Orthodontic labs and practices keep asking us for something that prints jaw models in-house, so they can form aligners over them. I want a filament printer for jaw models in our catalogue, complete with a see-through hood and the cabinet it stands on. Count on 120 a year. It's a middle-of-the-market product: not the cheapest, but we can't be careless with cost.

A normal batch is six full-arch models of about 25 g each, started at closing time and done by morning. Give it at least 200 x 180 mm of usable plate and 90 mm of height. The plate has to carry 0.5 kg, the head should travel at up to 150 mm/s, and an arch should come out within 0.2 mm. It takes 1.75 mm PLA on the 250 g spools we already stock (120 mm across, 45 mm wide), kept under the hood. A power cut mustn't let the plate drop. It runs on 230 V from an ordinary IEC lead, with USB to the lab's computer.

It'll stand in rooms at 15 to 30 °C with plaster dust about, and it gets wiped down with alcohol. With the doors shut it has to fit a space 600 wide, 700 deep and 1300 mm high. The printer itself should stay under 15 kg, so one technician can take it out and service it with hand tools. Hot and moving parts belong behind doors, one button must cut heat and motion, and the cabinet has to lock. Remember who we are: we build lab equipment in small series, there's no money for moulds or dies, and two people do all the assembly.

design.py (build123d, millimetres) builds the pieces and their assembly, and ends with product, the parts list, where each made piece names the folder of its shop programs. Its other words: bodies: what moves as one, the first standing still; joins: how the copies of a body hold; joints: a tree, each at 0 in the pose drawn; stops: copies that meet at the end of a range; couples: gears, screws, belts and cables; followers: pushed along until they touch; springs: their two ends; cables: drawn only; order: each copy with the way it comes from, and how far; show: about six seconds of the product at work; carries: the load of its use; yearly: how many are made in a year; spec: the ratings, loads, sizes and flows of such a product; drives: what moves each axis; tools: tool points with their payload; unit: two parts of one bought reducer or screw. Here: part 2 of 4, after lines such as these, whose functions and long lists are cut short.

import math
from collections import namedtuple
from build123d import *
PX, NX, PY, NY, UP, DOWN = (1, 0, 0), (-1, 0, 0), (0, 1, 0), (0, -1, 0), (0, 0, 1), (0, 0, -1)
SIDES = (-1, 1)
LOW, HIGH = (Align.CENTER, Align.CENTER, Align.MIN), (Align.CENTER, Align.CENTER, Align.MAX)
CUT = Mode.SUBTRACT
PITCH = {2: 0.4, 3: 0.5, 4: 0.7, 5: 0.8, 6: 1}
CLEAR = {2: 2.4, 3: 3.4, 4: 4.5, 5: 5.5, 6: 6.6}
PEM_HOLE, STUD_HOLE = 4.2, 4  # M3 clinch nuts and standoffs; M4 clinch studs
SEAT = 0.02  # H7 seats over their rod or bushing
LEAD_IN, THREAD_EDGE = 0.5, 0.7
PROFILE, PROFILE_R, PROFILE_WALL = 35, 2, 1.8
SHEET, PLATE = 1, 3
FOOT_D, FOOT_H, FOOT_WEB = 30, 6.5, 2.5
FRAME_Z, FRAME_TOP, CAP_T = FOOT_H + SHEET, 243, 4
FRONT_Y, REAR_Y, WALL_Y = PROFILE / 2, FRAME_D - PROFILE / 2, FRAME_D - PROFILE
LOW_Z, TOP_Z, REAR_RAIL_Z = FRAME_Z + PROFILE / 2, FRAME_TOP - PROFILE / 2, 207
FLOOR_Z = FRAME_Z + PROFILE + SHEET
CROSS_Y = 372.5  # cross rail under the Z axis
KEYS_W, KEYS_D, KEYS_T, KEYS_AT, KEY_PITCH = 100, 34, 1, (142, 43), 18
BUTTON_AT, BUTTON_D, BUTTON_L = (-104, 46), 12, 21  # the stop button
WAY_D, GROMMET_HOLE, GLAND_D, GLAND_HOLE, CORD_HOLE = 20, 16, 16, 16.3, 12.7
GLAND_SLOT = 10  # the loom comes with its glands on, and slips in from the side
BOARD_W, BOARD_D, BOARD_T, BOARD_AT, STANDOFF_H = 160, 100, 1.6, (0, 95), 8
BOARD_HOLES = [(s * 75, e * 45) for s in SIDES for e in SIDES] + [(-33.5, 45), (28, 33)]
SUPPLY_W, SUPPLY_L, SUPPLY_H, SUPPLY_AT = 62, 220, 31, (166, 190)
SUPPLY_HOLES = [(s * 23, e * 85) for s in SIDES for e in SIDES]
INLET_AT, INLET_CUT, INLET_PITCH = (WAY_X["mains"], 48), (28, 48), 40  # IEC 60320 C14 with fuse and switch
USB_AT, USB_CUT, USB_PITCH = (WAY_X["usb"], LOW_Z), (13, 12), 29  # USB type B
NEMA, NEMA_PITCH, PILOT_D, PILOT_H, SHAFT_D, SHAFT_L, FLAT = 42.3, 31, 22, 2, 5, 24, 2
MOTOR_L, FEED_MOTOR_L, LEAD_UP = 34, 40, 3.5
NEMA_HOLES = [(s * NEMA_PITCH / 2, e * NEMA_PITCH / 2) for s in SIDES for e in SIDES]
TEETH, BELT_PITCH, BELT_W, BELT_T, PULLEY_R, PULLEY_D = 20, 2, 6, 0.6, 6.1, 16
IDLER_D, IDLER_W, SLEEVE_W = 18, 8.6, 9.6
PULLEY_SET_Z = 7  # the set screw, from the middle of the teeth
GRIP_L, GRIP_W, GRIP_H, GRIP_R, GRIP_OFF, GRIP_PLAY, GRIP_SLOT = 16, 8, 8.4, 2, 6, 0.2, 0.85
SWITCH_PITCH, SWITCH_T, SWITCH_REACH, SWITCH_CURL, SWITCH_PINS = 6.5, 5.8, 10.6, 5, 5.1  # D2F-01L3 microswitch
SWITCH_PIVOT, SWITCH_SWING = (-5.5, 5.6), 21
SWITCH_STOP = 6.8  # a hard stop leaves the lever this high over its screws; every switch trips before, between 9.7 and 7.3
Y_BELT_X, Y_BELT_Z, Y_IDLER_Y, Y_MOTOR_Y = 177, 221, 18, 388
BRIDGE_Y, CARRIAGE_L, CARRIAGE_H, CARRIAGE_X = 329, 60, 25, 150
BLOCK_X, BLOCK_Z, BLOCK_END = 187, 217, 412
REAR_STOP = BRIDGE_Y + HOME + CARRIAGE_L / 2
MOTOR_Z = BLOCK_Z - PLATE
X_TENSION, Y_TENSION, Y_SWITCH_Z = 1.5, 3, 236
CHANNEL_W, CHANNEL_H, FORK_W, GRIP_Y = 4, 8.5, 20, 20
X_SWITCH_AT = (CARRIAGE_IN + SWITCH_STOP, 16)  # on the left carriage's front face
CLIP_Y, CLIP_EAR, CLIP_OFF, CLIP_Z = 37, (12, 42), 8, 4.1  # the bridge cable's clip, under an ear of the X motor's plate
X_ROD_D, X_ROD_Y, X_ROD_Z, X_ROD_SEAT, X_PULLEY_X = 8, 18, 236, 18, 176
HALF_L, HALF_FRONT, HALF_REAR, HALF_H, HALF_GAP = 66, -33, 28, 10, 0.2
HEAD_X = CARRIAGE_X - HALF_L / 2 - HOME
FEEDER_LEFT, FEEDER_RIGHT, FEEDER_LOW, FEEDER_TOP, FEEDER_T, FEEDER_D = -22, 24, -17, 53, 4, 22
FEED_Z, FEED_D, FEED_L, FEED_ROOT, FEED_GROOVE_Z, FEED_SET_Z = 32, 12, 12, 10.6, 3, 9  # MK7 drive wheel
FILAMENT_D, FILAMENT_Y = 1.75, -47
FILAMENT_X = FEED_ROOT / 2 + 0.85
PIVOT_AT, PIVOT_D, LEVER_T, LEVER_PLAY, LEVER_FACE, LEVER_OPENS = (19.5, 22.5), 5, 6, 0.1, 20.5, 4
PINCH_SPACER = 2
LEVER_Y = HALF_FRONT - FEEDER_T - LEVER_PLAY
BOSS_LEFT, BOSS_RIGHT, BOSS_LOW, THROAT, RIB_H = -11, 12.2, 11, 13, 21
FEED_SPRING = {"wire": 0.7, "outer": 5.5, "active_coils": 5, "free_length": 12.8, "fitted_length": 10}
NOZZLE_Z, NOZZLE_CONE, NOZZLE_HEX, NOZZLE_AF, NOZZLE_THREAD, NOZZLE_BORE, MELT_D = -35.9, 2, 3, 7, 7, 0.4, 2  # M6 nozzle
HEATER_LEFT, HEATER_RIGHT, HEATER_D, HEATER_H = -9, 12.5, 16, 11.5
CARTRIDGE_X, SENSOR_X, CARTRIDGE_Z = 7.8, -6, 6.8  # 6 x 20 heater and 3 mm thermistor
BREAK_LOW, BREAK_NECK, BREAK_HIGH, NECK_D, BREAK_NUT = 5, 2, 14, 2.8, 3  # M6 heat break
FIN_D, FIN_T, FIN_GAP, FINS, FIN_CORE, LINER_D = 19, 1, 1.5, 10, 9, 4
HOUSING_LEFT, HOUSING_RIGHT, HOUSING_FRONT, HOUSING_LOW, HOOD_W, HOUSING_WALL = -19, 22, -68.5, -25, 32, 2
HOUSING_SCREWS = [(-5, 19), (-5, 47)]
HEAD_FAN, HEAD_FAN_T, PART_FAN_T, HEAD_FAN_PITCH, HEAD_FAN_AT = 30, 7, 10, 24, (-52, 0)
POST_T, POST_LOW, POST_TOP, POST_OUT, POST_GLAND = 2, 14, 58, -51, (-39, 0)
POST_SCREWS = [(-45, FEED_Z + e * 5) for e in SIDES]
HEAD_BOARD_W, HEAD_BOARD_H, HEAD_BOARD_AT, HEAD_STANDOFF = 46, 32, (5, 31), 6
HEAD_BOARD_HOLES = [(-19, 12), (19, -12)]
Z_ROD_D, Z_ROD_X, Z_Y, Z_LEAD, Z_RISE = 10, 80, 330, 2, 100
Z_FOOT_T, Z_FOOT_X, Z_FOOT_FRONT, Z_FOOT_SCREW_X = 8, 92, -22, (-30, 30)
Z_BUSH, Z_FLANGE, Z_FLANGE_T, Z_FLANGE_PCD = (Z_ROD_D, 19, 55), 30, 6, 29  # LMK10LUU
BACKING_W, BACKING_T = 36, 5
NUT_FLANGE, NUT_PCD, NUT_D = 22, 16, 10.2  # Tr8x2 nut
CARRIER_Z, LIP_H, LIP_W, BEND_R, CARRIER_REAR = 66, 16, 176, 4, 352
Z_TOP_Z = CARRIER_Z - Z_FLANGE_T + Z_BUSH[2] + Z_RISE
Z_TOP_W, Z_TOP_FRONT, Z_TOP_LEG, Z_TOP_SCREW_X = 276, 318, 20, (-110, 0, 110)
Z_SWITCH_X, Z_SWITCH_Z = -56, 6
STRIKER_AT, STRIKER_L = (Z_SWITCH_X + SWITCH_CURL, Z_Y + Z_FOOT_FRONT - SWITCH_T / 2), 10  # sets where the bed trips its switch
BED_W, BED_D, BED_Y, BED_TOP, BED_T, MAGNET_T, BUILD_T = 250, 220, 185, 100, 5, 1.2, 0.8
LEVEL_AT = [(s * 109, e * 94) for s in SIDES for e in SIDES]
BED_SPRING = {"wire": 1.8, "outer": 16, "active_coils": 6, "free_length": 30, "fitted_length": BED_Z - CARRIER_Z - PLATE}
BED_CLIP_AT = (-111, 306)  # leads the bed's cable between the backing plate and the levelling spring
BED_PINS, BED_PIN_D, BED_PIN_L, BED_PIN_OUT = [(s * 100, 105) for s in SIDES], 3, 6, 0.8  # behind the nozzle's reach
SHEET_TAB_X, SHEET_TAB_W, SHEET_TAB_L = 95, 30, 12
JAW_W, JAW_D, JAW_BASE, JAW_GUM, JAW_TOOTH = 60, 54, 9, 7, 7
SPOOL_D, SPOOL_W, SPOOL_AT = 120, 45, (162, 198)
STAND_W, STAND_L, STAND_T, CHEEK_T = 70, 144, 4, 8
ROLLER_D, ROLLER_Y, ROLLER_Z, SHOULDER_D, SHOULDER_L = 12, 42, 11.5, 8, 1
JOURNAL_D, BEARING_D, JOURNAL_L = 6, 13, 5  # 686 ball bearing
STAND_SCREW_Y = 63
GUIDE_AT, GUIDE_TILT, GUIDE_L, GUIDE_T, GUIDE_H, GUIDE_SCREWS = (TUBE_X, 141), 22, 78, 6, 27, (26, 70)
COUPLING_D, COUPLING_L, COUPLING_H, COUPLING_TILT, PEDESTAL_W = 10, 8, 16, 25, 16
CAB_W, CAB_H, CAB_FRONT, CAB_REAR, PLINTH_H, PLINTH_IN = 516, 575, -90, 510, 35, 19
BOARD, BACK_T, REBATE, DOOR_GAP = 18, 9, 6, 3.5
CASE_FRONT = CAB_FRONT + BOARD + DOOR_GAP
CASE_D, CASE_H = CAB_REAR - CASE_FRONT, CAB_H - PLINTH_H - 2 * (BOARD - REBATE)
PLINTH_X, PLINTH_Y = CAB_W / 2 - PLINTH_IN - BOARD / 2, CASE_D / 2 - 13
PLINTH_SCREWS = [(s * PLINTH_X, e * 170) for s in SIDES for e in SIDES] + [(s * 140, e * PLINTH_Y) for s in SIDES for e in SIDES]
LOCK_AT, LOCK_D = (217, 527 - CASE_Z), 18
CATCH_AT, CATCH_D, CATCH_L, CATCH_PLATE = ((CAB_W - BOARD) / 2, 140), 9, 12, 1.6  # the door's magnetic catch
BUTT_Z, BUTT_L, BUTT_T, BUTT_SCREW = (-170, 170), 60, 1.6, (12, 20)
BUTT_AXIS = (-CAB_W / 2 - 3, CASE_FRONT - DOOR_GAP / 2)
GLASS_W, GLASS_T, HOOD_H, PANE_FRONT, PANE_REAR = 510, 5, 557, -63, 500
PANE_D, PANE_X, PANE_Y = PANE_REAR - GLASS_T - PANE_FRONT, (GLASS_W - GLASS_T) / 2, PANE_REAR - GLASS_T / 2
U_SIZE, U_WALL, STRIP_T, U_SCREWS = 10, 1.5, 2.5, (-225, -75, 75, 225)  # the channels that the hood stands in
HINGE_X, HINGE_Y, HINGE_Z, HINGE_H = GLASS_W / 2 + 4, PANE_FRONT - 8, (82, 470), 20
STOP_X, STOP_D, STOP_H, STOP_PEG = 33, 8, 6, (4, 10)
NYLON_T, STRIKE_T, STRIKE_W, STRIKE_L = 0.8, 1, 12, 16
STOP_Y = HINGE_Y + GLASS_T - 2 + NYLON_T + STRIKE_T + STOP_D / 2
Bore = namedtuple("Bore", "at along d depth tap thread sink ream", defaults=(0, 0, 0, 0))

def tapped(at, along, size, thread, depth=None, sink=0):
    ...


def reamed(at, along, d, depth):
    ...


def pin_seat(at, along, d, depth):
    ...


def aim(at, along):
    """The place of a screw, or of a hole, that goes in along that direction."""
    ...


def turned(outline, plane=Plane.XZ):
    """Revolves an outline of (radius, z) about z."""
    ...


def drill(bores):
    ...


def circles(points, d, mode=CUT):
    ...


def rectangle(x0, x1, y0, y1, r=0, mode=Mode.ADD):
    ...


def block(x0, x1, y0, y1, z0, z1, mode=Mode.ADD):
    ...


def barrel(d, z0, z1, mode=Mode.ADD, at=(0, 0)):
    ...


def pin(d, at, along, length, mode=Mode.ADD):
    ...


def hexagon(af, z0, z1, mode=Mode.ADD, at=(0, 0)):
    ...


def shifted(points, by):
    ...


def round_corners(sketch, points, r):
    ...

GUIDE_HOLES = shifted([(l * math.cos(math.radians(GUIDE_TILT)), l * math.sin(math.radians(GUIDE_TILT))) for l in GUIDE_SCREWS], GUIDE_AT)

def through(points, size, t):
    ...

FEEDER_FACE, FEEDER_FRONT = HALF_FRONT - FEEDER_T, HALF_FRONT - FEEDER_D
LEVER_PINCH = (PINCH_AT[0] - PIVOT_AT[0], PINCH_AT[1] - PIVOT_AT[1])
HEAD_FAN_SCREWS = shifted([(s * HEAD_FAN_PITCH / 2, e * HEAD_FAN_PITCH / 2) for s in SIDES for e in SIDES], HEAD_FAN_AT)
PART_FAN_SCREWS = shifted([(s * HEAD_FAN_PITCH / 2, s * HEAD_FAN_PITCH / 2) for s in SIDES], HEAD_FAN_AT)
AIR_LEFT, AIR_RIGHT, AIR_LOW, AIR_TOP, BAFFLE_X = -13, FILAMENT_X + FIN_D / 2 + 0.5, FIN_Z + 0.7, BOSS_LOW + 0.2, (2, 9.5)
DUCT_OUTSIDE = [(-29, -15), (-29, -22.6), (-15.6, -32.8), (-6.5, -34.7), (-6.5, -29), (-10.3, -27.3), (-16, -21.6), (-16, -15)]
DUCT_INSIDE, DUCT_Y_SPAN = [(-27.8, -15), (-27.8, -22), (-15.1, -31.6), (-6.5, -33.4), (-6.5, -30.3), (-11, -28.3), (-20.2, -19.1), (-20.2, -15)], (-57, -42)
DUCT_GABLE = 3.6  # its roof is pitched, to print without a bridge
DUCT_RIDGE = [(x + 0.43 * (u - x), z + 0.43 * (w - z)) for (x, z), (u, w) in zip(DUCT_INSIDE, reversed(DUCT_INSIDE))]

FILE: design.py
def make_head_housing():
    """The right fan's air has no way but through the fins, and leaves by the front slots; the left blower's goes down a closed duct, under the heater block and on to the print."""
    half, wall, rear = HEAD_FAN / 2, HOUSING_WALL, FEEDER_FACE - 0.2
    front, depth, hood = Plane.XZ.offset(-HOUSING_FRONT), rear - HOUSING_FRONT, FEEDER_FRONT - HOUSING_FRONT
    inner, baffle = HOUSING_FRONT + wall, FILAMENT_Y - FIN_D / 2 - 0.8
    with BuildPart() as part:
        with BuildSketch(front):
            rectangle(HOUSING_LEFT, HOUSING_RIGHT, -half, half)
            Polygon(*DUCT_OUTSIDE, align=None)
        extrude(amount=-depth)
        with BuildSketch(front) as face:
            rectangle(-HOOD_W / 2, HOOD_W / 2, half, FEEDER_TOP)
            chamfer(face.vertices().group_by(Axis.Y)[-1], 4)
        extrude(amount=0.2 - hood)
        with BuildSketch(front) as skirt:
            rectangle(HOUSING_LEFT, HOUSING_RIGHT, HOUSING_LOW, -half)
            chamfer(skirt.vertices().sort_by_distance((HOUSING_RIGHT, HOUSING_LOW, 0))[0], 4)
        extrude(amount=-wall)
        with BuildSketch(front.offset(-wall)):
            rectangle(-HOOD_W / 2 + wall, HOOD_W / 2 - wall, half, FEEDER_TOP - 1.5 * wall, 3)
        extrude(amount=-hood, mode=CUT)
        block(BOSS_LEFT - 0.2, BOSS_RIGHT + 0.2, FEEDER_FRONT - 0.2, rear, BOSS_LOW, half, CUT)
        with BuildSketch(Plane.XY.offset(AIR_LOW)):
            Polygon((AIR_RIGHT, rear), (AIR_LEFT, rear), (AIR_LEFT, inner), (BAFFLE_X[0], inner), (BAFFLE_X[0], baffle), (BAFFLE_X[1], baffle), (AIR_RIGHT, baffle + BAFFLE_X[1] - AIR_RIGHT), align=None)
        extrude(amount=AIR_TOP - AIR_LOW, mode=CUT)
        with BuildSketch(Plane.XY.offset(-half)):
            with Locations((FILAMENT_X, FILAMENT_Y + FIN_D / 2)):
                SlotCenterToCenter(FIN_D, FIN_D + 1, rotation=90)
        extrude(amount=AIR_LOW + half, mode=CUT)
        with BuildSketch(Plane.XZ.offset(-DUCT_Y_SPAN[0])):
            Polygon(*DUCT_INSIDE, align=None)
        extrude(amount=DUCT_Y_SPAN[0] - DUCT_Y_SPAN[1], mode=CUT)
        for y, points in ((DUCT_Y_SPAN[1], DUCT_INSIDE), (DUCT_Y_SPAN[1] + DUCT_GABLE, DUCT_RIDGE)):
            with BuildSketch(Plane.XZ.offset(-y)):
                Polygon(*points, align=None)
        loft(ruled=True, mode=CUT)
        with BuildSketch(front):
            with Locations(((AIR_LEFT + BAFFLE_X[0]) / 2, (AIR_LOW + AIR_TOP) / 2)), GridLocations(4, 0, 4, 1):
                SlotOverall(22, 2.4, rotation=90)
        extrude(amount=-wall, mode=CUT)
        with BuildSketch(Plane.YZ.offset(HOUSING_RIGHT)):
            with Locations(HEAD_FAN_AT):
                RegularPolygon(12, 8, major_radius=False, rotation=22.5)
            circles(HEAD_FAN_SCREWS, 2.3, Mode.ADD)
        extrude(amount=AIR_RIGHT - HOUSING_RIGHT, mode=CUT)
        for y, z in HEAD_FAN_SCREWS:
            pin(2.3, (AIR_RIGHT, y, z), NX, 1.5, CUT)
        for y, z in PART_FAN_SCREWS:
            pin(1.8, (HOUSING_LEFT, y, z), PX, AIR_LEFT - HOUSING_LEFT + 1, CUT)
        for x, z in HOUSING_SCREWS:
            pin(7, (x, HOUSING_FRONT, z), PY, hood)
            pin(CLEAR[3], (x, HOUSING_FRONT, z), PY, hood, CUT)
    return part.part


POST_FRONT, POST_SHELF, POST_R = POST_SCREWS[0][0] - 5, 13, 6
HEAD_STANDOFFS = shifted([(-a, b) for a, b in HEAD_BOARD_HOLES], HEAD_BOARD_AT)


def cable_post_wall(top):
    with BuildSketch() as plan:
        Polygon((POST_FRONT, FEED_Z - RIB_H / 2), (-20, FEED_Z - RIB_H / 2), (-20, POST_LOW), (HALF_REAR + 1, POST_LOW), (HALF_REAR + 1, 48), (POST_SHELF, 48),
                (POST_SHELF, top), (-POST_SHELF, top), (-POST_SHELF, 48), (-20, 48), (POST_FRONT, FEED_Z + RIB_H / 2), align=None)
        circles(POST_SCREWS, CLEAR[3])
        circles(HEAD_STANDOFFS, PEM_HOLE)
    return plan.sketch


def make_cable_post():
    """Carries the loom's gland over the head board."""
    x, bend = FEEDER_LEFT - 2 * POST_T, POST_TOP - 2 * POST_T
    with BuildPart() as part:
        extrude(Plane.YZ.offset(FEEDER_LEFT) * cable_post_wall(bend), POST_T, dir=NX)
        with BuildSketch(Plane.XZ):
            circles([(x, bend)], 4 * POST_T, Mode.ADD)
            circles([(x, bend)], 2 * POST_T)
            rectangle(x, FEEDER_LEFT, bend, POST_TOP, mode=Mode.INTERSECT)
        extrude(amount=POST_SHELF, both=True)
        with BuildSketch(Plane.XY.offset(POST_TOP)) as shelf:
            rectangle(POST_OUT, x, -POST_SHELF, POST_SHELF)
            fillet(shelf.vertices().group_by(Axis.X)[0], POST_R)
            circles([POST_GLAND], GLAND_HOLE)
            rectangle(POST_OUT, POST_GLAND[0], -GLAND_SLOT / 2, GLAND_SLOT / 2, mode=CUT)
        extrude(amount=-POST_T)
    return part.part


def circuit_board(w, d, holes):
    with BuildPart() as part:
        with BuildSketch():
            Rectangle(w, d)
            circles(holes, 3.2)
        extrude(amount=BOARD_T)
    return part.part


def make_head_board():
    return circuit_board(HEAD_BOARD_W, HEAD_BOARD_H, HEAD_BOARD_HOLES)


def make_controller():
    return circuit_board(BOARD_W, BOARD_D, BOARD_HOLES)


def coil(spring):
    with BuildPart() as part:
        barrel(spring["outer"], 0, spring["fitted_length"])
        barrel(spring["outer"] - 2 * spring["wire"], 0, spring["fitted_length"], CUT)
    return part.part


def make_feeder_spring():
    return coil(FEED_SPRING)


def make_bed_spring():
    return coil(BED_SPRING)


# ---------------------------------------------------------------- Z axis and bed

Z_SWITCH_SCREWS = [Z_SWITCH_X + e * SWITCH_PITCH / 2 for e in SIDES]
Z_FOOT_HOLES = [*[reamed((s * Z_ROD_X, 0, Z_FOOT_T), DOWN, Z_ROD_D, Z_FOOT_T + 2) for s in SIDES],
                *[tapped((s * Z_FOOT_X, 0, Z_FOOT_T / 2), (-s, 0, 0), 3, 8.5) for s in SIDES],
                *[Bore((*p, Z_FOOT_T), DOWN, CLEAR[3], Z_FOOT_T + 1) for p in NEMA_HOLES],
                *[Bore((x, CROSS_Y - Z_Y, Z_FOOT_T), DOWN, CLEAR[4], Z_FOOT_T + 1) for x in Z_FOOT_SCREW_X],
                *[tapped((x, Z_FOOT_FRONT, Z_SWITCH_Z), PY, 2, 5) for x in Z_SWITCH_SCREWS]]


def make_z_foot():
    """Sets the two rods and the motor in line; the bed's bushings stop on it"""
    right = [(Z_FOOT_X, Z_FOOT_FRONT), (Z_FOOT_X, 14), (42, CROSS_Y - Z_Y + 10)]
    with BuildPart() as part:
        with BuildSketch() as plan:
            Polygon(*right, *[(-x, y) for x, y in right[::-1]], align=None)
            fillet(plan.vertices(), 4)
            Circle(PILOT_D / 2 + 0.25, mode=CUT)
        extrude(amount=Z_FOOT_T)
        drill(Z_FOOT_HOLES)
    return part.part


def bent_leg(plane, width, height, up=1):
    """A square bend and its leg, which start from a 3 mm sheet's edge at the plane's origin and run along its x."""
    outer, centre = BEND_R + PLATE, (0, PLATE + BEND_R if up > 0 else -BEND_R)
    with BuildSketch(plane) as section:
        circles([centre], 2 * outer, Mode.ADD)
        circles([centre], 2 * BEND_R)
        rectangle(0, outer, centre[1], centre[1] - up * outer, mode=Mode.INTERSECT)
        rectangle(BEND_R, outer, centre[1], centre[1] + up * (height - outer))
    extrude(section.sketch, width / 2, both=True)


Z_TOP_BEND = WALL_Y - SHEET - BEND_R - PLATE - Z_Y
Z_TOP_HOLES = [Bore((x, Z_TOP_BEND + BEND_R + PLATE, REAR_RAIL_Z - Z_TOP_Z), NY, CLEAR[4], PLATE + 1) for x in Z_TOP_SCREW_X]


def z_top_plan():
    with BuildSketch() as plan:
        rectangle(-Z_TOP_W / 2, Z_TOP_W / 2, Z_TOP_FRONT - Z_Y, Z_TOP_BEND)
        fillet(plan.vertices().group_by(Axis.Y)[0], 4)
        circles([(s * Z_ROD_X, 0) for s in SIDES], CLEAR[4])
        Circle(5, mode=CUT)
    return plan.sketch


def make_z_top():
    """Holds the rods' upper ends, and is the bed's upper stop."""
    with BuildPart() as part:
        extrude(z_top_plan(), PLATE)
        bent_leg(Plane.YZ.shift_origin((0, Z_TOP_BEND, 0)), Z_TOP_W, Z_TOP_LEG, -1)
        drill(Z_TOP_HOLES)
    return part.part


CARRIER_X, CARRIER_FRONT = BED_W / 2 - BEND_R - PLATE, -BED_D / 2 + BEND_R + PLATE
RIB_FROM, RIB_TO, LIFT_Y = -BED_D / 2 + 30, CARRIER_REAR - BED_Y, Z_Y - BED_Y
FLANGE_HOLES = [(s * Z_FLANGE_PCD / math.sqrt(8), e * Z_FLANGE_PCD / math.sqrt(8)) for s in SIDES for e in SIDES]
FLANGE_SCREWS = [p for s in SIDES for p in shifted(FLANGE_HOLES, (s * Z_ROD_X, LIFT_Y))]
NUT_HOLES = [(NUT_PCD / 2 * x, NUT_PCD / 2 * y) for x, y in ((1, 0), (0, 1), (-1, 0), (0, -1))]
CARRIER_HOLES = [*[Bore((*p, PLATE), DOWN, 3.2, PLATE + 1) for p in shifted(NUT_HOLES, (0, LIFT_Y))],
                 *[Bore((*p, PLATE), DOWN, CLEAR[4], PLATE + 1) for p in FLANGE_SCREWS], *through(shifted([BED_CLIP_AT, STRIKER_AT], (0, -BED_Y)), 3, PLATE)]


def carrier_plan():
    with BuildSketch() as plan:
        rectangle(-CARRIER_X, CARRIER_X, CARRIER_FRONT, RIB_TO)
        fillet(plan.vertices().group_by(Axis.Y)[0], 6)
        for s in SIDES:
            rectangle(s * 12, s * 92, -76, 84, 10, CUT)
        circles(LEVEL_AT, CLEAR[4])
        circles([(s * Z_ROD_X, LIFT_Y) for s in SIDES], Z_BUSH[1] + 0.3)
        circles([(0, LIFT_Y)], NUT_D + 0.3)
    return plan.sketch


def make_bed_carrier():
    """A tray whose side lips carry the overhang."""
    with BuildPart() as part:
        extrude(carrier_plan(), PLATE)
        bent_leg(Plane((0, CARRIER_FRONT, 0), NY, NX), LIP_W, LIP_H)
        for s in SIDES:
            bent_leg(Plane((s * CARRIER_X, (RIB_FROM + RIB_TO) / 2, 0), (s, 0, 0), (0, -s, 0)), RIB_TO - RIB_FROM, LIP_H)
        drill(CARRIER_HOLES)
    return part.part


BACKING_HOLES = through(FLANGE_HOLES, 4, BACKING_T)


def make_backing_plate():
    """Takes a bushing's four screws, and spreads the bed's overhang into the carrier"""
    with BuildPart() as part:
        with BuildSketch():
            RectangleRounded(BACKING_W, BACKING_W, 4)
            Circle((Z_BUSH[1] + 0.3) / 2, mode=CUT)
        extrude(amount=BACKING_T)
        drill(BACKING_HOLES)
    return part.part


BED_HOLES = [*[Bore((*p, BED_T), DOWN, STUD_HOLE, BED_T + 1) for p in LEVEL_AT],  # flush clinch studs
             *[pin_seat((*p, BED_T), DOWN, BED_PIN_D, BED_T + 2) for p in BED_PINS]]


def bed_plan():
    with BuildSketch() as plan:
        RectangleRounded(BED_W, BED_D, 4)
    return plan.sketch


def make_bed_plate():
    """Both faces are milled flat."""
    with BuildPart() as part:
        extrude(bed_plan(), BED_T)
        drill(BED_HOLES)
    return part.part


def bed_layer(t, tabs=False):
    """Two V notches in the rear edge find the bed's pins."""
    edge, notch = -BED_D / 2, 20
    with BuildPart() as part:
        with BuildSketch() as plan:
            add(bed_plan())
            with Locations(*shifted(BED_PINS, (0, (notch - BED_PIN_D - 0.1) / math.sqrt(2)))):
                RectangleRounded(notch, notch, 1, rotation=45, mode=CUT)
            for s in SIDES if tabs else ():
                rectangle(s * SHEET_TAB_X - SHEET_TAB_W / 2, s * SHEET_TAB_X + SHEET_TAB_W / 2, edge - SHEET_TAB_L, edge)
                round_corners(plan, [(s * SHEET_TAB_X + e * SHEET_TAB_W / 2, y) for e in SIDES for y in (edge, edge - SHEET_TAB_L)], 4)
        extrude(amount=t)
    return part.part


def make_build_sheet():
    """It is peeled off its magnet by the two tabs that overhang the front."""
    return bed_layer(BUILD_T, True)


def make_jaw_model():
    """A study model: trimmed base, gum ridge and fourteen teeth."""
    half, arch_x, arch_y, arch_mid = JAW_W / 2, 22, 40, JAW_D - 7
    with BuildPart() as part:
        with BuildSketch() as base:
            Polygon((0, 0), (16, 5), (half, 30), (half, JAW_D - 5), (half - 5, JAW_D), (5 - half, JAW_D), (-half, JAW_D - 5), (-half, 30), (-16, 5), align=None)
            fillet(base.vertices(), 4)
        extrude(amount=JAW_BASE)
        for z, width in ((JAW_BASE - 1, 6), (JAW_BASE + JAW_GUM, 4.5)):
            with BuildSketch(Plane.XY.offset(z)):
                with Locations((0, arch_mid)):
                    Ellipse(arch_x + width, arch_y + width)
                    Ellipse(arch_x - width, arch_y - width, mode=CUT)
                rectangle(-half, half, -5, arch_mid + 3, mode=Mode.INTERSECT)
        loft()
        for angle, along, thick in ((9.5, 6.8, 4.4), (28, 6.2, 4.6), (43, 6.2, 5.6), (55.5, 5.8, 6.6), (66, 5.8, 7), (77, 7.2, 8), (88.5, 7.2, 8)):
            t = math.radians(angle)
            lean = math.degrees(math.atan2(arch_y * math.sin(t), arch_x * math.cos(t)))
            with BuildPart(mode=Mode.PRIVATE) as tooth:
                Box(along, thick, JAW_TOOTH + 3, align=LOW)
                fillet(tooth.edges().filter_by_position(Axis.Z, 1, 20), 2)
            with Locations(*[Location((s * arch_x * math.sin(t), arch_mid - arch_y * math.cos(t), JAW_BASE + JAW_GUM - 3), (0, 0, s * lean)) for s in SIDES]):
                add(tooth.part)
    return part.part


# ---------------------------------------------------------------- filament supply

CHEEK_X, ROLLER_L = STAND_W / 2 - CHEEK_T, STAND_W - 2 * CHEEK_T - 1
RIM_D, RIM_W = ROLLER_D + 8, (ROLLER_L - SPOOL_W - 2) / 2


def make_spool_stand():
    with BuildPart() as part:
        with BuildSketch():
            RectangleRounded(STAND_W, STAND_L, 4)
            RectangleRounded(2 * CHEEK_X, 2 * ROLLER_Y + RIM_D + 6, 3, mode=CUT)
            circles([(0, e * STAND_SCREW_Y) for e in SIDES], CLEAR[3])
        extrude(amount=STAND_T)
        for s in SIDES:
            with BuildSketch(Plane.YZ.offset(s * CHEEK_X)) as cheek:
                Trapezoid(STAND_L - 8, ROLLER_Z + 6, 50, align=(Align.CENTER, Align.MIN))
                fillet(cheek.vertices().group_by(Axis.Y)[-1], 5)
            extrude(amount=s * CHEEK_T)
            with BuildSketch(Plane.YZ.offset(s * CHEEK_X)):  # the bearings drop in from above
                with Locations(*[(e * ROLLER_Y, ROLLER_Z + 5.15) for e in SIDES]):
                    SlotCenterToCenter(10, BEARING_D + 0.3, rotation=90)
            extrude(amount=s * (SHOULDER_L + JOURNAL_L), mode=CUT)
    return part.part


def make_spool_roller():
    """Runs on two ball bearings; its rims keep the spool from wandering"""
    with BuildPart() as part:
        barrel(JOURNAL_D, -SHOULDER_L - JOURNAL_L, ROLLER_L + SHOULDER_L + JOURNAL_L)
        chamfer(part.edges().filter_by(GeomType.CIRCLE), LEAD_IN)
        barrel(SHOULDER_D, -SHOULDER_L, ROLLER_L + SHOULDER_L)
        barrel(ROLLER_D, 0, ROLLER_L)
        barrel(RIM_D, 0, RIM_W)
        barrel(RIM_D, ROLLER_L - RIM_W, ROLLER_L)
    return part.part


GUIDE_SEAT = Pos(Z=GUIDE_H) * Rot(X=COUPLING_TILT)


def make_guide_arm():
    """Aims the feed tube's brass mouth at the underside of the spool, so that the tube needs one easy bend, which follows the filament's own curl."""
    half = PEDESTAL_W / 2
    seat = lambda y, z: tuple((GUIDE_SEAT * Pos(0, y, z)).position)[1:]
    with BuildPart() as part:
        with BuildSketch():
            with Locations(Rot(Z=GUIDE_TILT)), Locations((GUIDE_L / 2, 0)):
                SlotCenterToCenter(GUIDE_L - 4, 9)
            circles(shifted(GUIDE_HOLES[:1], [-v for v in GUIDE_AT]), 22, Mode.ADD)
            circles(shifted(GUIDE_HOLES, [-v for v in GUIDE_AT]), CLEAR[3])
        extrude(amount=GUIDE_T)
        with BuildSketch(Plane.YZ):
            Polygon((-10, 0), (4, 0), (3, 13), seat(half, -COUPLING_L - 2), seat(half, 0), seat(-half, 0), (-10, GUIDE_T), align=None)
        extrude(amount=half, both=True)
        with Locations(GUIDE_SEAT):
            Cylinder(COUPLING_D / 2, COUPLING_L, align=HIGH, mode=CUT)
            Cylinder(2.5, COUPLING_L + 10, align=HIGH, mode=CUT)
    return part.part


# ---------------------------------------------------------------- cabinet; each panel lies with its inner face up

CASE_Y = (CASE_FRONT + CAB_REAR) / 2
LOCK_SCREWS = shifted([(s * 15, 0) for s in SIDES], LOCK_AT)
BUTT_SCREW_Z = [z + e * BUTT_SCREW[1] for z in BUTT_Z for e in SIDES]
BUTT_SCREW_X = BUTT_AXIS[0] + BUTT_SCREW[0]
CAM_SLOT = (8, 44, 10)
CAM_Y, CAM_T, CAM_PLAY = CAB_FRONT + BOARD + 14, 2, 0.4
U_PLACES = [Pos(s * PANE_X, PANE_FRONT + PANE_D / 2) * Rot(Z=90) for s in SIDES] + [Pos(0, PANE_Y)]
U_SCREWS_AT = [tuple((p * Pos(x)).position)[:2] for p in U_PLACES for x in U_SCREWS]
TOP_HOLES = [*[Bore((x, y - CASE_Y, 0), UP, 1.6, 11) for x, y in U_SCREWS_AT], *[Bore((s * STOP_X, STOP_Y - CASE_Y, 0), UP, STOP_PEG[0], STOP_PEG[1] + 1) for s in SIDES]]
CATCH_HOLE = [Bore((-CASE_D / 2, -CATCH_AT[1], BOARD / 2), PX, CATCH_D, CATCH_L + 1)]
BOTTOM_HOLES = [Bore((*p, BOARD), DOWN, 4.2, BOARD + 1, sink=8.2) for p in PLINTH_SCREWS]
SIDE_PILOTS = [Bore((-CASE_D / 2, z, BUTT_SCREW_X + CAB_W / 2), PX, 2, 16) for z in BUTT_SCREW_Z]
DOOR_PILOTS = [Bore((-x, z, BOARD), DOWN, 2, 14.5) for x, z in [*LOCK_SCREWS, CATCH_AT, *[(BUTT_SCREW_X, z) for z in BUTT_SCREW_Z]]]


def cabinet_deck(holes):
    with BuildPart() as part:
        Box(CAB_W, CASE_D, BOARD - REBATE, align=LOW)
        block(-CAB_W / 2 + BOARD, CAB_W / 2 - BOARD, -CASE_D / 2, CASE_D / 2 - BACK_T, 0, BOARD)
        drill(holes)
    return part.part


def make_cabinet_top():
    return cabinet_deck(TOP_HOLES)


def make_cabinet_bottom():
    return cabinet_deck(BOTTOM_HOLES)


def cabinet_side(hinged):
    with BuildPart() as part:
        Box(CASE_D, CASE_H, BOARD, align=LOW)
        block(CASE_D / 2 - BACK_T, CASE_D / 2, -CASE_H / 2, CASE_H / 2, BOARD - REBATE, BOARD, CUT)
        drill(SIDE_PILOTS if hinged else CATCH_HOLE)
        if not hinged:
            with BuildSketch(Plane.XY.offset(BOARD)):
                with Locations((CAM_Y - CAM_T / 2 - CAM_PLAY + CAM_SLOT[0] / 2 - CASE_Y, -LOCK_AT[1] + 10)):
                    SlotOverall(CAM_SLOT[1], CAM_SLOT[0], rotation=90)
            extrude(amount=-CAM_SLOT[2], mode=CUT)
    return part.part


def make_hinge_side():
    return cabinet_side(True)


def make_lock_side():
    return cabinet_side(False)


def make_cabinet_back():
    with BuildPart() as part:
        Box(CAB_W - 2 * (BOARD - REBATE), CASE_H, BACK_T, align=LOW)
    return part.part


def make_cabinet_door():
    with BuildPart() as part:
        Box(CAB_W, CAB_H - PLINTH_H, BOARD, align=LOW)
        barrel(LOCK_D, 0, BOARD, CUT, (-LOCK_AT[0], LOCK_AT[1]))
        drill(DOOR_PILOTS)
    return part.part


PLINTH_FRONT_L, PLINTH_SIDE_L = 2 * PLINTH_X + BOARD, 2 * PLINTH_Y - BOARD
PLINTH_FRONT_HOLES = [Bore((x, 0, PLINTH_H), DOWN, 2.8, 24) for x, y in PLINTH_SCREWS if y == PLINTH_Y]
PLINTH_SIDE_HOLES = [Bore((y, 0, PLINTH_H), DOWN, 2.8, 24) for x, y in PLINTH_SCREWS if x == PLINTH_X]


def plinth(length, holes):
    with BuildPart() as part:
        Box(length, BOARD, PLINTH_H, align=LOW)
        drill(holes)
    return part.part


def make_plinth_front():
    return plinth(PLINTH_FRONT_L, PLINTH_FRONT_HOLES)


def make_plinth_side():
    return plinth(PLINTH_SIDE_L, PLINTH_SIDE_HOLES)


U_REAR_L = GLASS_W - GLASS_T - U_SIZE - 0.2
U_HOLES = [Bore((x, 0, U_WALL), DOWN, 2.7, U_WALL + 1, sink=5.1) for x in U_SCREWS]


def u_section(size, height, gap, base):
    with BuildSketch() as section:
        rectangle(-size / 2, size / 2, 0, height)
        rectangle(-gap / 2, gap / 2, base, height, mode=CUT)
    return section.sketch


def channel_section():
    return u_section(U_SIZE, U_SIZE, U_SIZE - 2 * U_WALL, U_WALL)


def channel(length):
    """Screwed to the cabinet's top; a pane is bonded into it. The side ones also keep the printer off the glass."""
    with BuildPart() as part:
        extrude(Plane.YZ * channel_section(), length / 2, both=True)
        drill(U_HOLES)
    return part.part


def make_side_channel():
    return channel(PANE_D)


def make_rear_channel():
    return channel(U_REAR_L)


KNOB_L, ROSE_D, ROSE_T = 16, 20, 10


def make_door_strike():
    """Clamped under a knob's rose; its tongue meets the magnet of the door stop"""
    with BuildPart() as part:
        with BuildSketch():
            Circle(ROSE_D / 2)
            rectangle(-STRIKE_W / 2, STRIKE_W / 2, -STRIKE_L, 0, 2)
            Circle(CLEAR[4] / 2, mode=CUT)
        extrude(amount=STRIKE_T)
    return part.part


# ---------------------------------------------------------------- standard parts

def shank(d, length, start=0):
    tip = min(0.12 * d, 0.6)
    return [(0, -length), (d / 2 - tip, -length), (d / 2, tip - length), (d / 2, start)]


def screw(standard, d, length):
    """The origin is the middle of the face that bears on the work."""
    if standard == "ISO4762":
        head, key = {3: (5.5, 2.5), 4: (7, 3), 5: (8.5, 4), 6: (10, 5)}[d]
        top, outline = d, [(head / 2, 0), (head / 2, 0.9 * d), (head / 2 - 0.08 * d, d)]
    elif standard == "ISO7380":
        head, key = {3: (5.7, 2), 4: (7.6, 2.5), 6: (10.5, 4)}[d]
        top = 0.55 * d
        outline = [(head / 2, 0), (head / 2, 0.15 * top), (0.45 * head, 0.4 * top), (0.62 * key, top)]
    elif standard == "ISO10642":
        top, key, outline = 0, 2 * d / 3, [(1.12 * d, 0)]
    elif standard == "WOOD":
        top, key, outline = 0, 0.6 * d, [(d, 0)]
    elif standard in ("ISO4026", "ISO4027"):
        top, key, outline = 0, d / 2, []
    else:
        head, top = {2: (4, 1.6), 2.2: (4.2, 1.8), 2.9: (5.5, 2.4)}[d]
        key, outline = 0.6 * d, [(head / 2, 0), (head / 2, 0.5 * top), (0.32 * head, top)]
    stem = shank(d, length, d / 2 - outline[0][0] if outline and not top else 0)
    if standard in ("WOOD", "TAPPING"):
        stem[1:3] = [(0.1 * d, -length), (d / 2, d - length)]
    elif standard == "ISO4027":
        stem[1:3] = [(d / 8, -length), (d / 2, 3 * d / 8 - length)]
    with BuildPart() as part:
        add(turned([*stem, *outline, (0, top)]))
        hexagon(key, top - 0.45 * d, top, CUT)
    return part.part


def nut(d, af, h, collar=0):
    with BuildPart() as part:
        hexagon(af, 0, h)
        if collar:
            barrel(0.9 * af, h, h + collar)
        barrel(d, 0, h + collar, CUT)
    return part.part


def stepped(bore, *steps):
    """A ring of (diameter, from z, to z) steps."""
    with BuildPart() as part:
        for step in steps:
            barrel(*step)
        if bore:
            barrel(bore, min(s[1] for s in steps), max(s[2] for s in steps), CUT)
    return part.part


def dowel(d, length):
    with BuildPart() as part:
        barrel(d, 0, length)
        chamfer(part.edges().filter_by(GeomType.CIRCLE), 0.1 * d)
    return part.part


def make_foot():
    with BuildPart() as part:
        Cone(FOOT_D / 2 - 1, FOOT_D / 2, FOOT_H, align=LOW)
        barrel(13, 0, FOOT_H - FOOT_WEB, CUT)
        barrel(CLEAR[6], 0, FOOT_H, CUT)
    return part.part


def make_post_cap():
    with BuildPart() as part:
        with BuildSketch():
            RectangleRounded(PROFILE, PROFILE, PROFILE_R)
        extrude(amount=CAP_T)
        fillet(part.edges().group_by(Axis.Z)[-1], 1)
        barrel(6 - PITCH[6] + 0.04, -9, 0)
    return part.part


def make_gland():
    with BuildPart() as part:
        barrel(GLAND_D, -8, 8)
        hexagon(19, 0, 4)
        hexagon(17, 7, 16)
        add(turned([(0, 16), (8.4, 16), (7.8, 20), (6, 23), (0, 23)]))
        barrel(9.2, -8, 23, CUT)
    return part.part


def make_cord_grip():
    """Its two halves are squeezed on the cable with pliers, and their barb snaps behind the sheet."""
    r, barb = CORD_HOLE / 2, -SHEET - 0.15
    with BuildPart() as part:
        add(turned([(3.05, 2.5), (7.25, 2.5), (7.25, 0), (r - 0.05, 0), (r - 0.05, barb), (r + 0.45, barb), (r - 0.8, -8), (3.05, -8)]))
        block(-8, 8, -0.8, 0.8, -8, 2, CUT)
    return part.part


def make_grommet():
    with BuildPart() as part:
        add(stepped(GROMMET_HOLE - 2.4, (GROMMET_HOLE + 1, -1, 0), (GROMMET_HOLE, 0, SHEET), (GROMMET_HOLE + 2.5, SHEET, SHEET + 1)))
        block(0, GROMMET_HOLE, -0.1, 0.1, -1, SHEET + 1, CUT)
    return part.part


def make_p_clip():
    with BuildPart() as part:
        block(-4.5, CLIP_OFF, -4.5, 4.5, 0, 1.6)
        pin(2 * CLIP_Z, (CLIP_OFF, -4.5, CLIP_Z), PY, 9)
        pin(6.2, (CLIP_OFF, -4.5, CLIP_Z), PY, 9, CUT)
        barrel(CLEAR[3], 0, 1.6, CUT)
    return part.part

def stator(length):
    """Two end caps on a laminated stack with eight wound poles; the leads leave at +y."""
    with BuildPart() as part:
        for z0, z1, corner in ((-8, 0, 4), (9 - length, -8, 6), (-length, 9 - length, 4)):
            with BuildSketch(Plane.XY.offset(z0)) as plan:
                Rectangle(NEMA, NEMA)
                chamfer(plan.vertices(), corner)
            extrude(amount=z1 - z0)
        barrel(PILOT_D, 0, PILOT_H)
        block(-4, 4, 0, NEMA / 2 + 2.5, LEAD_UP - length - 2.5, LEAD_UP - length + 2.5)
        with BuildSketch(Plane.XY.offset(8 - length)):
            Circle(13.1)
            with PolarLocations(14.5, 8, 22.5):
                Rectangle(7, 3)
        extrude(amount=length - 15, mode=CUT)
        barrel(16.06, 1.9 - length, -0.9, CUT)
        barrel(9, -1, PILOT_H, CUT)
        for p in NEMA_HOLES:
            barrel(3, -4.5, 0, CUT, p)
    return part.part


def rotor(length, lead_screw=0):
    """Shaft, two toothed pole cups round the magnet, and the two 625 bearings."""
    with BuildPart() as part:
        barrel(SHAFT_D, 2 - length, 0 if lead_screw else SHAFT_L)
        for z in (2 - length, -6):
            barrel(16, z, z + 5)
        barrel(22, 9 - length, -8)
        for z0, z1 in ((9 - length, -length / 2 - 0.5), (1.5 - length / 2, -8)):
            barrel(26, z0, z1)
        if lead_screw:
            barrel(8, -1, lead_screw)  # Tr8x2
            chamfer(part.edges().sort_by(Axis.Z)[-1], 1)
        else:
            block(FLAT, SHAFT_D, -SHAFT_D, SHAFT_D, 6, SHAFT_L, CUT)
    return part.part


def make_lead_nut():
    with BuildPart() as part:
        barrel(NUT_D, -5, 10)
        barrel(NUT_FLANGE, -3.5, 0)
        barrel(8.1, -5, 10, CUT)
        for p in NUT_HOLES:
            barrel(3, -3.5, 0, CUT, p)
    return part.part


def toothed_wheel(flange):
    with BuildSketch(Plane.XY.offset(-3.5)) as teeth:
        Circle(PULLEY_R)
        with PolarLocations(PULLEY_R - 0.15, TEETH):
            Circle(0.6, mode=CUT)
    extrude(teeth.sketch, 7)
    for s in SIDES:
        barrel(flange, s * 3.5, s * IDLER_W / 2)


def make_pulley():
    with BuildPart() as part:
        toothed_wheel(PULLEY_D)
        barrel(PULLEY_D, 3.5, 10.5)
        barrel(SHAFT_D + SEAT, -5, 11, CUT)
        pin(3, (0, 0, PULLEY_SET_Z), PX, PULLEY_D, CUT)
    return part.part


def make_idler():
    with BuildPart() as part:
        toothed_wheel(IDLER_D)
        barrel(6.06, -5, 5, CUT)
    return part.part


def belt(centres):
    with BuildPart() as part:
        with BuildSketch(Plane.XY.offset(-BELT_W / 2)):
            SlotCenterToCenter(centres, 2 * (PULLEY_R + BELT_T))
            SlotCenterToCenter(centres, 2 * PULLEY_R, mode=CUT)
        extrude(amount=BELT_W)
    return part.part


def ball_bushing(bore, d, length, flanged=False):
    with BuildPart() as part:
        barrel(d, 0, length)
        chamfer(part.edges().filter_by(GeomType.CIRCLE), 0.3)
        if flanged:
            with BuildSketch():
                Circle(Z_FLANGE_PCD / 2 + 5.5)
                Rectangle(Z_FLANGE, Z_FLANGE, mode=Mode.INTERSECT)
                circles(FLANGE_HOLES, CLEAR[4])
            extrude(amount=Z_FLANGE_T)
            for p in FLANGE_HOLES:
                barrel(7.5, 0, 4.1, CUT, p)
        barrel(bore + 0.04, 0, length, CUT)
    return part.part


def make_switch():
    with BuildPart() as part:
        block(-6.4, 6.4, -1.5, 5, 0, SWITCH_T)
        for z in (0, SWITCH_T - 0.35):
            block(-6.4, -4.6, 5, 6.4, z, z + 0.35)
        barrel(0.5, 0, SWITCH_T, at=SWITCH_PIVOT)
        for x in (-SWITCH_PINS, 0, SWITCH_PINS):
            block(x - 0.45, x + 0.45, -5, -1.5, 2.5, 3.3)
        for s in SIDES:
            barrel(2.1, 0, SWITCH_T, CUT, (s * SWITCH_PITCH / 2, 0))
    return part.part


def make_switch_lever():
    """A hinged blade, curled at its tip."""
    r, t = 1.3, 0.2
    x, y = SWITCH_CURL, SWITCH_REACH - r
    with BuildPart() as part:
        with BuildSketch(Plane.XY.offset(0.4)):
            circles([(x, y)], 2 * r, Mode.ADD)
            circles([(x, y)], 2 * (r - t))
            rectangle(x - r, x + r, y - r, y, mode=CUT)
            Polygon(*shifted([(0, 0.45), (0, 0.45 - t)], SWITCH_PIVOT), (x - r + t, y - t), (x - r + t, y), (x - r, y), align=None)
            circles([SWITCH_PIVOT], 1, Mode.ADD)
            circles([SWITCH_PIVOT], 0.56)
        extrude(amount=SWITCH_T - 0.8)
    return part.part


def make_stop_button():
    with BuildPart() as part:
        barrel(BUTTON_D + 3, 0, 1.5)
        barrel(BUTTON_D, -11, 0)
        barrel(BUTTON_D - 2, 5 - BUTTON_L, -11)
        for s in SIDES:
            block(-1.4, 1.4, s * 2.3, s * 2.7, -BUTTON_L, 5 - BUTTON_L)
        barrel(8, -4, 1.5, CUT)
    return part.part


def make_stop_cap():
    with BuildPart() as part:
        barrel(BUTTON_D + 2, 4, 7)
        fillet(part.edges().sort_by(Axis.Z)[-1], 2)
        barrel(8, -1.5, 4)
    return part.part


DRIVER_H = 5  # to the top of its chip


def make_driver():
    with BuildPart() as part:
        for s in SIDES:
            block(s * 5.1, s * 7.6, -10.15, 10.15, 0, 2.5)
        block(-7.6, 7.6, -10.15, 10.15, 2.5, 4.1)
        block(-2.5, 2.5, -2.5, 2.5, 4.1, DRIVER_H)
        barrel(3, 4.1, 5.3, at=(0, 8))
    return part.part


def make_driver_sink():
    with BuildPart() as part:
        block(-4.5, 4.5, -4.5, 4.5, 0, 7)
        with Locations((0, 0, 1.5)), GridLocations(0, 2.05, 1, 4):
            Box(9, 1.25, 6, align=LOW, mode=CUT)
    return part.part


BREAK_L = BREAK_LOW + BREAK_NECK + BREAK_HIGH


def make_heat_break():
    """Its neck passes 1.8 W, which leaves the finned tube at about 50 C in the shut hood."""
    with BuildPart() as part:
        barrel(6, 0, BREAK_L)
        chamfer(part.edges().filter_by(GeomType.CIRCLE), THREAD_EDGE)
        barrel(6, BREAK_LOW, BREAK_LOW + BREAK_NECK, CUT)
        barrel(NECK_D, BREAK_LOW, BREAK_LOW + BREAK_NECK)
        barrel(MELT_D, 0, BREAK_L, CUT)
    return part.part


NOZZLE_NECK, NOZZLE_L, NOZZLE_RELIEF = NOZZLE_CONE + NOZZLE_HEX, NOZZLE_CONE + NOZZLE_HEX + NOZZLE_THREAD, (4.6, 2)
NOZZLE_TIP, NOZZLE_HOLES = 1, [Bore((0, 0, NOZZLE_L), DOWN, MELT_D, NOZZLE_L - 1.4), Bore((0, 0, 0), UP, NOZZLE_BORE, 1.2)]


def make_nozzle():
    """Its end face seals against the heat break."""
    with BuildPart() as part:
        add(turned([(0, 0), (NOZZLE_TIP / 2, 0), (NOZZLE_TIP / 2 + NOZZLE_CONE, NOZZLE_CONE), (0, NOZZLE_CONE)]))
        hexagon(NOZZLE_AF, NOZZLE_CONE, NOZZLE_NECK)
        barrel(NOZZLE_RELIEF[0], NOZZLE_NECK, NOZZLE_NECK + NOZZLE_RELIEF[1])
        barrel(6, NOZZLE_NECK + NOZZLE_RELIEF[1], NOZZLE_L)
        chamfer(part.edges().sort_by(Axis.Z)[-1], THREAD_EDGE)
        drill(NOZZLE_HOLES)
    return part.part


def make_feed_wheel():
    groove_r = 1.5
    with BuildPart() as part:
        barrel(FEED_D, 0, FEED_L)
        with Locations((0, 0, FEED_GROOVE_Z)):
            Torus(FEED_ROOT / 2 + groove_r, groove_r, mode=CUT)
        barrel(SHAFT_D + SEAT, 0, FEED_L, CUT)
        pin(3, (0, 0, FEED_SET_Z), PX, FEED_D, CUT)
    return part.part


def blower(size, t, pitch, hole):
    """Draws in through its face at z = t, and blows out toward -y."""
    half, wall = size / 2, 1.2
    with BuildPart() as part:
        with BuildSketch():
            RectangleRounded(size, size, 2)
            circles([(s * pitch / 2, -s * pitch / 2) for s in SIDES], hole)
        extrude(amount=t)
        with BuildSketch(Plane.XY.offset(wall)):
            Circle(half - 1.5)
            rectangle(1.6 - half, size / 6, -half, 0)
        extrude(amount=t - 2 * wall, mode=CUT)
        barrel(0.72 * size, t - wall, t, CUT)
        barrel(0.45 * size, wall, t - 2 * wall)
        with Locations((0, 0, wall)), PolarLocations(0.34 * size, 15):
            Box(0.12 * size, 0.6, t - 3 * wall, rotation=(0, 0, 30), align=LOW)
    return part.part


def fan(size, t, pitch):
    with BuildPart() as part:
        with BuildSketch():
            RectangleRounded(size, size, 2.5)
            Circle(size / 2 - 1, mode=CUT)
            with GridLocations(pitch, pitch, 2, 2):
                Circle(1.6, mode=CUT)
        extrude(amount=t)
        barrel(0.5 * size, 0, t - 0.5)
        for angle in (0, 90):
            Box(size - 1, 1.5, 1, rotation=(0, 0, angle), align=LOW)
        with Locations((0, 0, t / 2 + 0.3)), PolarLocations(0.35 * size - 0.6, 7):
            Box(0.25 * size - 0.5, t - 0.5, 0.6, rotation=(35, 0, 0))
    return part.part


CARTRIDGE_L, SENSOR_L = 20, 17


def make_heater_boot():
    with BuildPart() as part:
        block(HEATER_LEFT - 1.2, HEATER_RIGHT + 1.2, -HEATER_D / 2 - 1.2, HEATER_D / 2 + 1.2, -1.2, HEATER_H - 1)
        chamfer(part.edges().group_by(Axis.Z)[0], 1)
        block(HEATER_LEFT, HEATER_RIGHT, -HEATER_D / 2, HEATER_D / 2, 0, HEATER_H, CUT)
        barrel(9, -2, 0, CUT)
        for x, d in ((CARTRIDGE_X, 6.6), (SENSOR_X, 3.6)):
            block(x - d / 2, x + d / 2, 0, HEATER_D, CARTRIDGE_Z - d / 2, HEATER_H, CUT)
    return part.part


def coupling(d, thread, af, h, bore):
    """Push-in coupling for 4 mm tube."""
    with BuildPart() as part:
        barrel(d, -thread, 0)
        hexagon(af, 0, 0.4 * h)
        barrel(af - 0.5, 0, h - 2)
        barrel(af - 3, 0, h)
        barrel(af - 1, h - 1, h)
        barrel(bore, -thread, h, CUT)
        barrel(4.1, 2, h, CUT)
    return part.part


HEATER_LEAD = (-88, 85)


def make_bed_heater():
    with BuildPart() as part:
        block(-98, 98, -85, 85, -1.5, 0)
        block(HEATER_LEAD[0] - 9, HEATER_LEAD[0] + 9, 60, HEATER_LEAD[1], -8, 0)
        block(-10, 10, -6, 6, -5, 0)
    return part.part


def make_supply():
    with BuildPart() as part:
        block(-SUPPLY_W / 2, SUPPLY_W / 2, 16 - SUPPLY_L / 2, SUPPLY_L / 2 - 16, 0, SUPPLY_H)
        block(-SUPPLY_W / 2, SUPPLY_W / 2, -SUPPLY_L / 2, SUPPLY_L / 2, 0, 10)
        block(-16, 16, -SUPPLY_L / 2, SUPPLY_L / 2, 0, 23)
        with Locations((0, 0, SUPPLY_H)), GridLocations(8, 0, 7, 1):
            Box(3, SUPPLY_L - 50, 2, mode=CUT)
        for p in SUPPLY_HOLES:
            barrel(3, 0, 6, CUT, p)
    return part.part


INLET_DEPTH, INLET_TABS, INLET_TAB_Y, RECEPTACLE_L = 25, {"live": 8, "earth": 0, "neutral": -8}, -20, 19


def make_inlet():
    """Its flange lies on z = 0; rocker, fuse drawer and C14 mouth face +z."""
    with BuildPart() as part:
        with BuildSketch():
            RectangleRounded(INLET_PITCH + 9, INLET_CUT[1] + 9, 4)
            circles([(s * INLET_PITCH / 2, 0) for s in SIDES], CLEAR[3])
        extrude(amount=3)
        with BuildSketch():
            RectangleRounded(INLET_CUT[0] - 0.4, INLET_CUT[1] - 0.4, 1)
        extrude(amount=-INLET_DEPTH)
        block(-9, 9, 12, 23, 3, 7)
        block(-11, 11, 2, 9, 3, 4)
        block(-12, 12, -18, -2, -13, 3, CUT)
        for x, y in ((-7, -12), (0, -8), (7, -12)):
            block(x - 1, x + 1, y - 2, y + 2, -13, 0)
        for x in INLET_TABS.values():
            block(x - 2.4, x + 2.4, INLET_TAB_Y - 0.4, INLET_TAB_Y + 0.4, -INLET_DEPTH - 6, -INLET_DEPTH)
    return part.part


def make_receptacle():
    """Its rolled springs grip a 4.8 x 0.8 tab."""
    with BuildPart() as part:
        block(-3.3, 3.3, -2.2, 2.2, -9, 0)
        barrel(4.4, -RECEPTACLE_L, -9)
        block(-2.4, 2.4, -0.39, 0.39, -7, 0, CUT)
    return part.part


USB_DEPTH = 26


def make_usb_socket():
    with BuildPart() as part:
        with BuildSketch():
            SlotOverall(USB_PITCH + 9, 14)
        extrude(amount=-8)
        block(-8, 8, -7, 7, -USB_DEPTH, 0)
        block(-4.3, 4.3, -4, 4, -9, 0, CUT)
        block(-2.8, 2.8, -1.6, 1.6, -9, -1)
        for s in SIDES:
            barrel(3, -7, 0, CUT, (s * USB_PITCH / 2, 0))
    return part.part


def make_key_strip():
    with BuildPart() as part:
        with BuildSketch():
            RectangleRounded(KEYS_W, KEYS_D, 3)
        extrude(amount=KEYS_T)
        with GridLocations(KEY_PITCH, 0, 5, 1):
            Cylinder(5.5, KEYS_T + 0.6, align=LOW)
    return part.part


REEL_T, REEL_HUB, COIL_D = 2.5, 58, 108


def make_reel():
    with BuildPart() as part:
        barrel(REEL_HUB, -SPOOL_W / 2, SPOOL_W / 2)
        for s in SIDES:
            barrel(SPOOL_D, s * (SPOOL_W / 2 - REEL_T), s * SPOOL_W / 2)
        barrel(52, -SPOOL_W / 2, SPOOL_W / 2, CUT)
    return part.part


def pane(w, h, hole=None, notch=None):
    with BuildPart() as part:
        with BuildSketch(Plane.XZ):
            rectangle(-w / 2, w / 2, 0, h)
            if hole:
                circles([(hole[0] - w / 2, hole[1])], 6)
            if notch:
                rectangle(*notch[:2], -notch[2], notch[2], 20, CUT)
        extrude(amount=GLASS_T / 2, both=True)
    return part.part


def glazing_strip(length):
    with BuildPart() as part:
        extrude(Plane.YZ * u_section(U_SIZE - 2 * U_WALL, U_SIZE - U_WALL, GLASS_T, STRIP_T), length / 2, both=True)
    return part.part


def make_door_stop():
    with BuildPart() as part:
        with BuildSketch():
            RectangleRounded(STOP_D, STOP_D, 1)
        extrude(amount=STOP_H)
        barrel(STOP_PEG[0] - 0.1, -STOP_PEG[1], 0)
    return part.part


def make_catch_plate():
    with BuildPart() as part:
        barrel(14, -CATCH_PLATE, 0)
        drill([Bore((0, 0, 0), DOWN, 3.2, 3, sink=6.1)])
    return part.part


PANE_OFF, DOOR_OFF = GLASS_W / 2 - HINGE_X, -9  # the side pane's outer face and the door's edge, from the hinge's pin


def make_hood_hinge():
    """Clamps the side pane's edge, for 5 mm glass."""
    with BuildPart() as part:
        with BuildSketch():
            rectangle(PANE_OFF - 9, 0, 5, 38, 1.5)
            rectangle(PANE_OFF - 31, 0, 5, 20, 4)
            rectangle(PANE_OFF - GLASS_T, PANE_OFF, PANE_FRONT - HINGE_Y, 40, mode=CUT)
        extrude(amount=HINGE_H / 2, both=True)
        for s in SIDES:
            barrel(8, s * 4, s * HINGE_H / 2)
            block(-4, 0, 0, 9, s * 4, s * HINGE_H / 2)
        barrel(4, -4, 4)
        for y in (26, 33):
            pin(5, (PANE_OFF - 9, y, 0), NX, 1.2)
    return part.part


def make_hood_hinge_leaf():
    with BuildPart() as part:
        with BuildSketch():
            rectangle(-40, DOOR_OFF + 3.5, -5.5, 4.6, 1.5)
            rectangle(-42, DOOR_OFF, -2, GLASS_T - 2, mode=CUT)
        extrude(amount=HINGE_H / 2, both=True)
        barrel(8, -3.95, 3.95)
        block(DOOR_OFF + 1, 0, -3, 2, -3.95, 3.95)
        barrel(4.06, -4, 4, CUT)
        for x in (-32, -18):
            pin(6, (x, 4.6, 0), PY, 1.2)
    return part.part


def make_knob():
    with BuildPart() as part:
        add(turned([(2, 0), (6, 0), (4, 3), (4, KNOB_L - 6), (6, KNOB_L - 4), (6, KNOB_L - 1), (5, KNOB_L), (0, KNOB_L), (0, 10), (2, 10)]))
    return part.part


def make_knob_rose():
    with BuildPart() as part:
        add(turned([*shank(4, 13), (ROSE_D / 2, 0), (ROSE_D / 2, ROSE_T - 1), (ROSE_D / 2 - 1, ROSE_T), (0, ROSE_T)]))
        hexagon(3, ROSE_T - 3, ROSE_T, CUT)
    return part.part


def butt_leaf(side):
    """Lift-off hinge: the carcass's leaf (+1) has the lower knuckle and the pin, the door's (-1) the socket."""
    face = side * (DOOR_GAP / 2 - BUTT_T)
    with BuildPart() as part:
        block(3.2, 20, face, side * DOOR_GAP / 2, -BUTT_L / 2, BUTT_L / 2)
        block(2, 4, face, side * DOOR_GAP / 2, 0, -side * BUTT_L / 2)
        barrel(5.8, 0, -side * BUTT_L / 2)
        barrel(3, 0, 18) if side > 0 else barrel(3.06, 0, 20, CUT)
        drill([Bore((BUTT_SCREW[0], face, e * BUTT_SCREW[1]), (0, side, 0), 3.2, 3, sink=6.1) for e in SIDES])
    return part.part


LOCK_PLATE, CAM_Z = 2, CAM_Y - CAB_FRONT - BOARD


def make_lock():
    with BuildPart() as part:
        with BuildSketch():
            SlotOverall(42, 20)
        extrude(amount=LOCK_PLATE)
        barrel(LOCK_D - 0.2, -BOARD - 1, CAM_Z - 1.05)
        barrel(12.06, -BOARD - 1, CAM_Z, CUT)
        barrel(14, -BOARD - 1, -BOARD, CUT)
        drill([Bore((x - LOCK_AT[0], 0, LOCK_PLATE), DOWN, 3.2, 3, sink=6.1) for x, y in LOCK_SCREWS])
    return part.part


def make_lock_plug():
    with BuildPart() as part:
        barrel(12, -BOARD - 1, CAM_Z)
        barrel(13.8, -BOARD - 1, -BOARD - 0.05)
        block(-0.8, 0.8, -4, 4, -BOARD - 1, -4, CUT)
        with BuildSketch(Plane.XY.offset(CAM_Z - CAM_T / 2)):
            with Locations((0, -11.5)):
                SlotOverall(37, 14, rotation=90)
        extrude(amount=CAM_T)
    return part.part


# ---------------------------------------------------------------- places

def on(x=0, y=0, z=0):
    """A place in the printer, which stands on the cabinet."""
    return Pos(x, y, z + CAB_H)


def facing(origin, x_dir, z_dir):
    return Location(Plane(origin, x_dir, z_dir))


def upright(points, z, along, base=on()):
    """Screws at these (x, y), their heads at z."""
    return [base * aim((x, y, z), along) for x, y in points]


def level(points, y, along, base=on()):
    """Screws at these (x, z), their heads at y."""
    return [base * aim((x, y, z), along) for x, z in points]


def sideways(points, x, base=on()):
    """Screws at these (y, z), driven inward from the left and from the right."""
    return [base * aim((s * x, y, z), (-s, 0, 0)) for s in SIDES for y, z in points]


def turn_left(side):
    return Rot(Z=180 * (side < 0))


HEAD, BED = on(HEAD_X, BRIDGE_Y, X_ROD_Z), on(0, BED_Y)
Y_PLATES = [on(s * Y_BELT_X, Y_MOTOR_Y, MOTOR_Z) * turn_left(s) for s in SIDES]
CARRIAGES = [on(s * Y_BELT_X, BRIDGE_Y, BLOCK_Z) * turn_left(s) for s in SIDES]
MOTORS = [on(s * Y_BELT_X, Y_MOTOR_Y, MOTOR_Z) for s in SIDES] + [on(-X_PULLEY_X, BRIDGE_Y, MOTOR_Z)]
PULLEYS = [on(s * Y_BELT_X, Y_MOTOR_Y, Y_BELT_Z) for s in SIDES] + [on(-X_PULLEY_X, BRIDGE_Y, X_ROD_Z) * Rot(X=180)]
IDLERS = [on(s * Y_BELT_X, Y_IDLER_Y, Y_BELT_Z) for s in SIDES] + [on(X_PULLEY_X, BRIDGE_Y, X_ROD_Z)]
GRIPS = [c * Pos(-GRIP_OFF, GRIP_Y, CHANNEL_H - GRIP_H) for c in CARRIAGES] + [HEAD * Pos(0, -GRIP_OFF, -GRIP_H / 2) * Rot(Z=90)]
Z_BASE = on(0, Z_Y, FLOOR_Z)
SWITCH_SEATS = [CARRIAGES[0] * facing((X_SWITCH_AT[0], CARRIAGE_L / 2, X_SWITCH_AT[1]), DOWN, PY), on() * facing((-BLOCK_X, REAR_STOP + SWITCH_STOP, Y_SWITCH_Z), UP, PX),
                Z_BASE * facing((Z_SWITCH_X, Z_FOOT_FRONT, Z_SWITCH_Z), PX, NY)]
SWITCHES = [SWITCH_SEATS[0], SWITCH_SEATS[1] * Pos(Z=SWITCH_T) * Rot(Y=180), SWITCH_SEATS[2]]  # the Y switch's lever points down, away from the deck
FEED = HEAD * facing((0, HALF_FRONT, FEED_Z), PX, NY)
FEED_WHEEL = FEED * Pos(Z=HALF_FRONT - FILAMENT_Y - FEED_GROOVE_Z)
LEVER = HEAD * facing((PIVOT_AT[0], LEVER_Y, PIVOT_AT[1]), PX, NY)
PINCH = LEVER * Pos(*LEVER_PINCH, LEVER_T + PINCH_SPACER)
HOT_END = HEAD * Pos(FILAMENT_X, FILAMENT_Y)
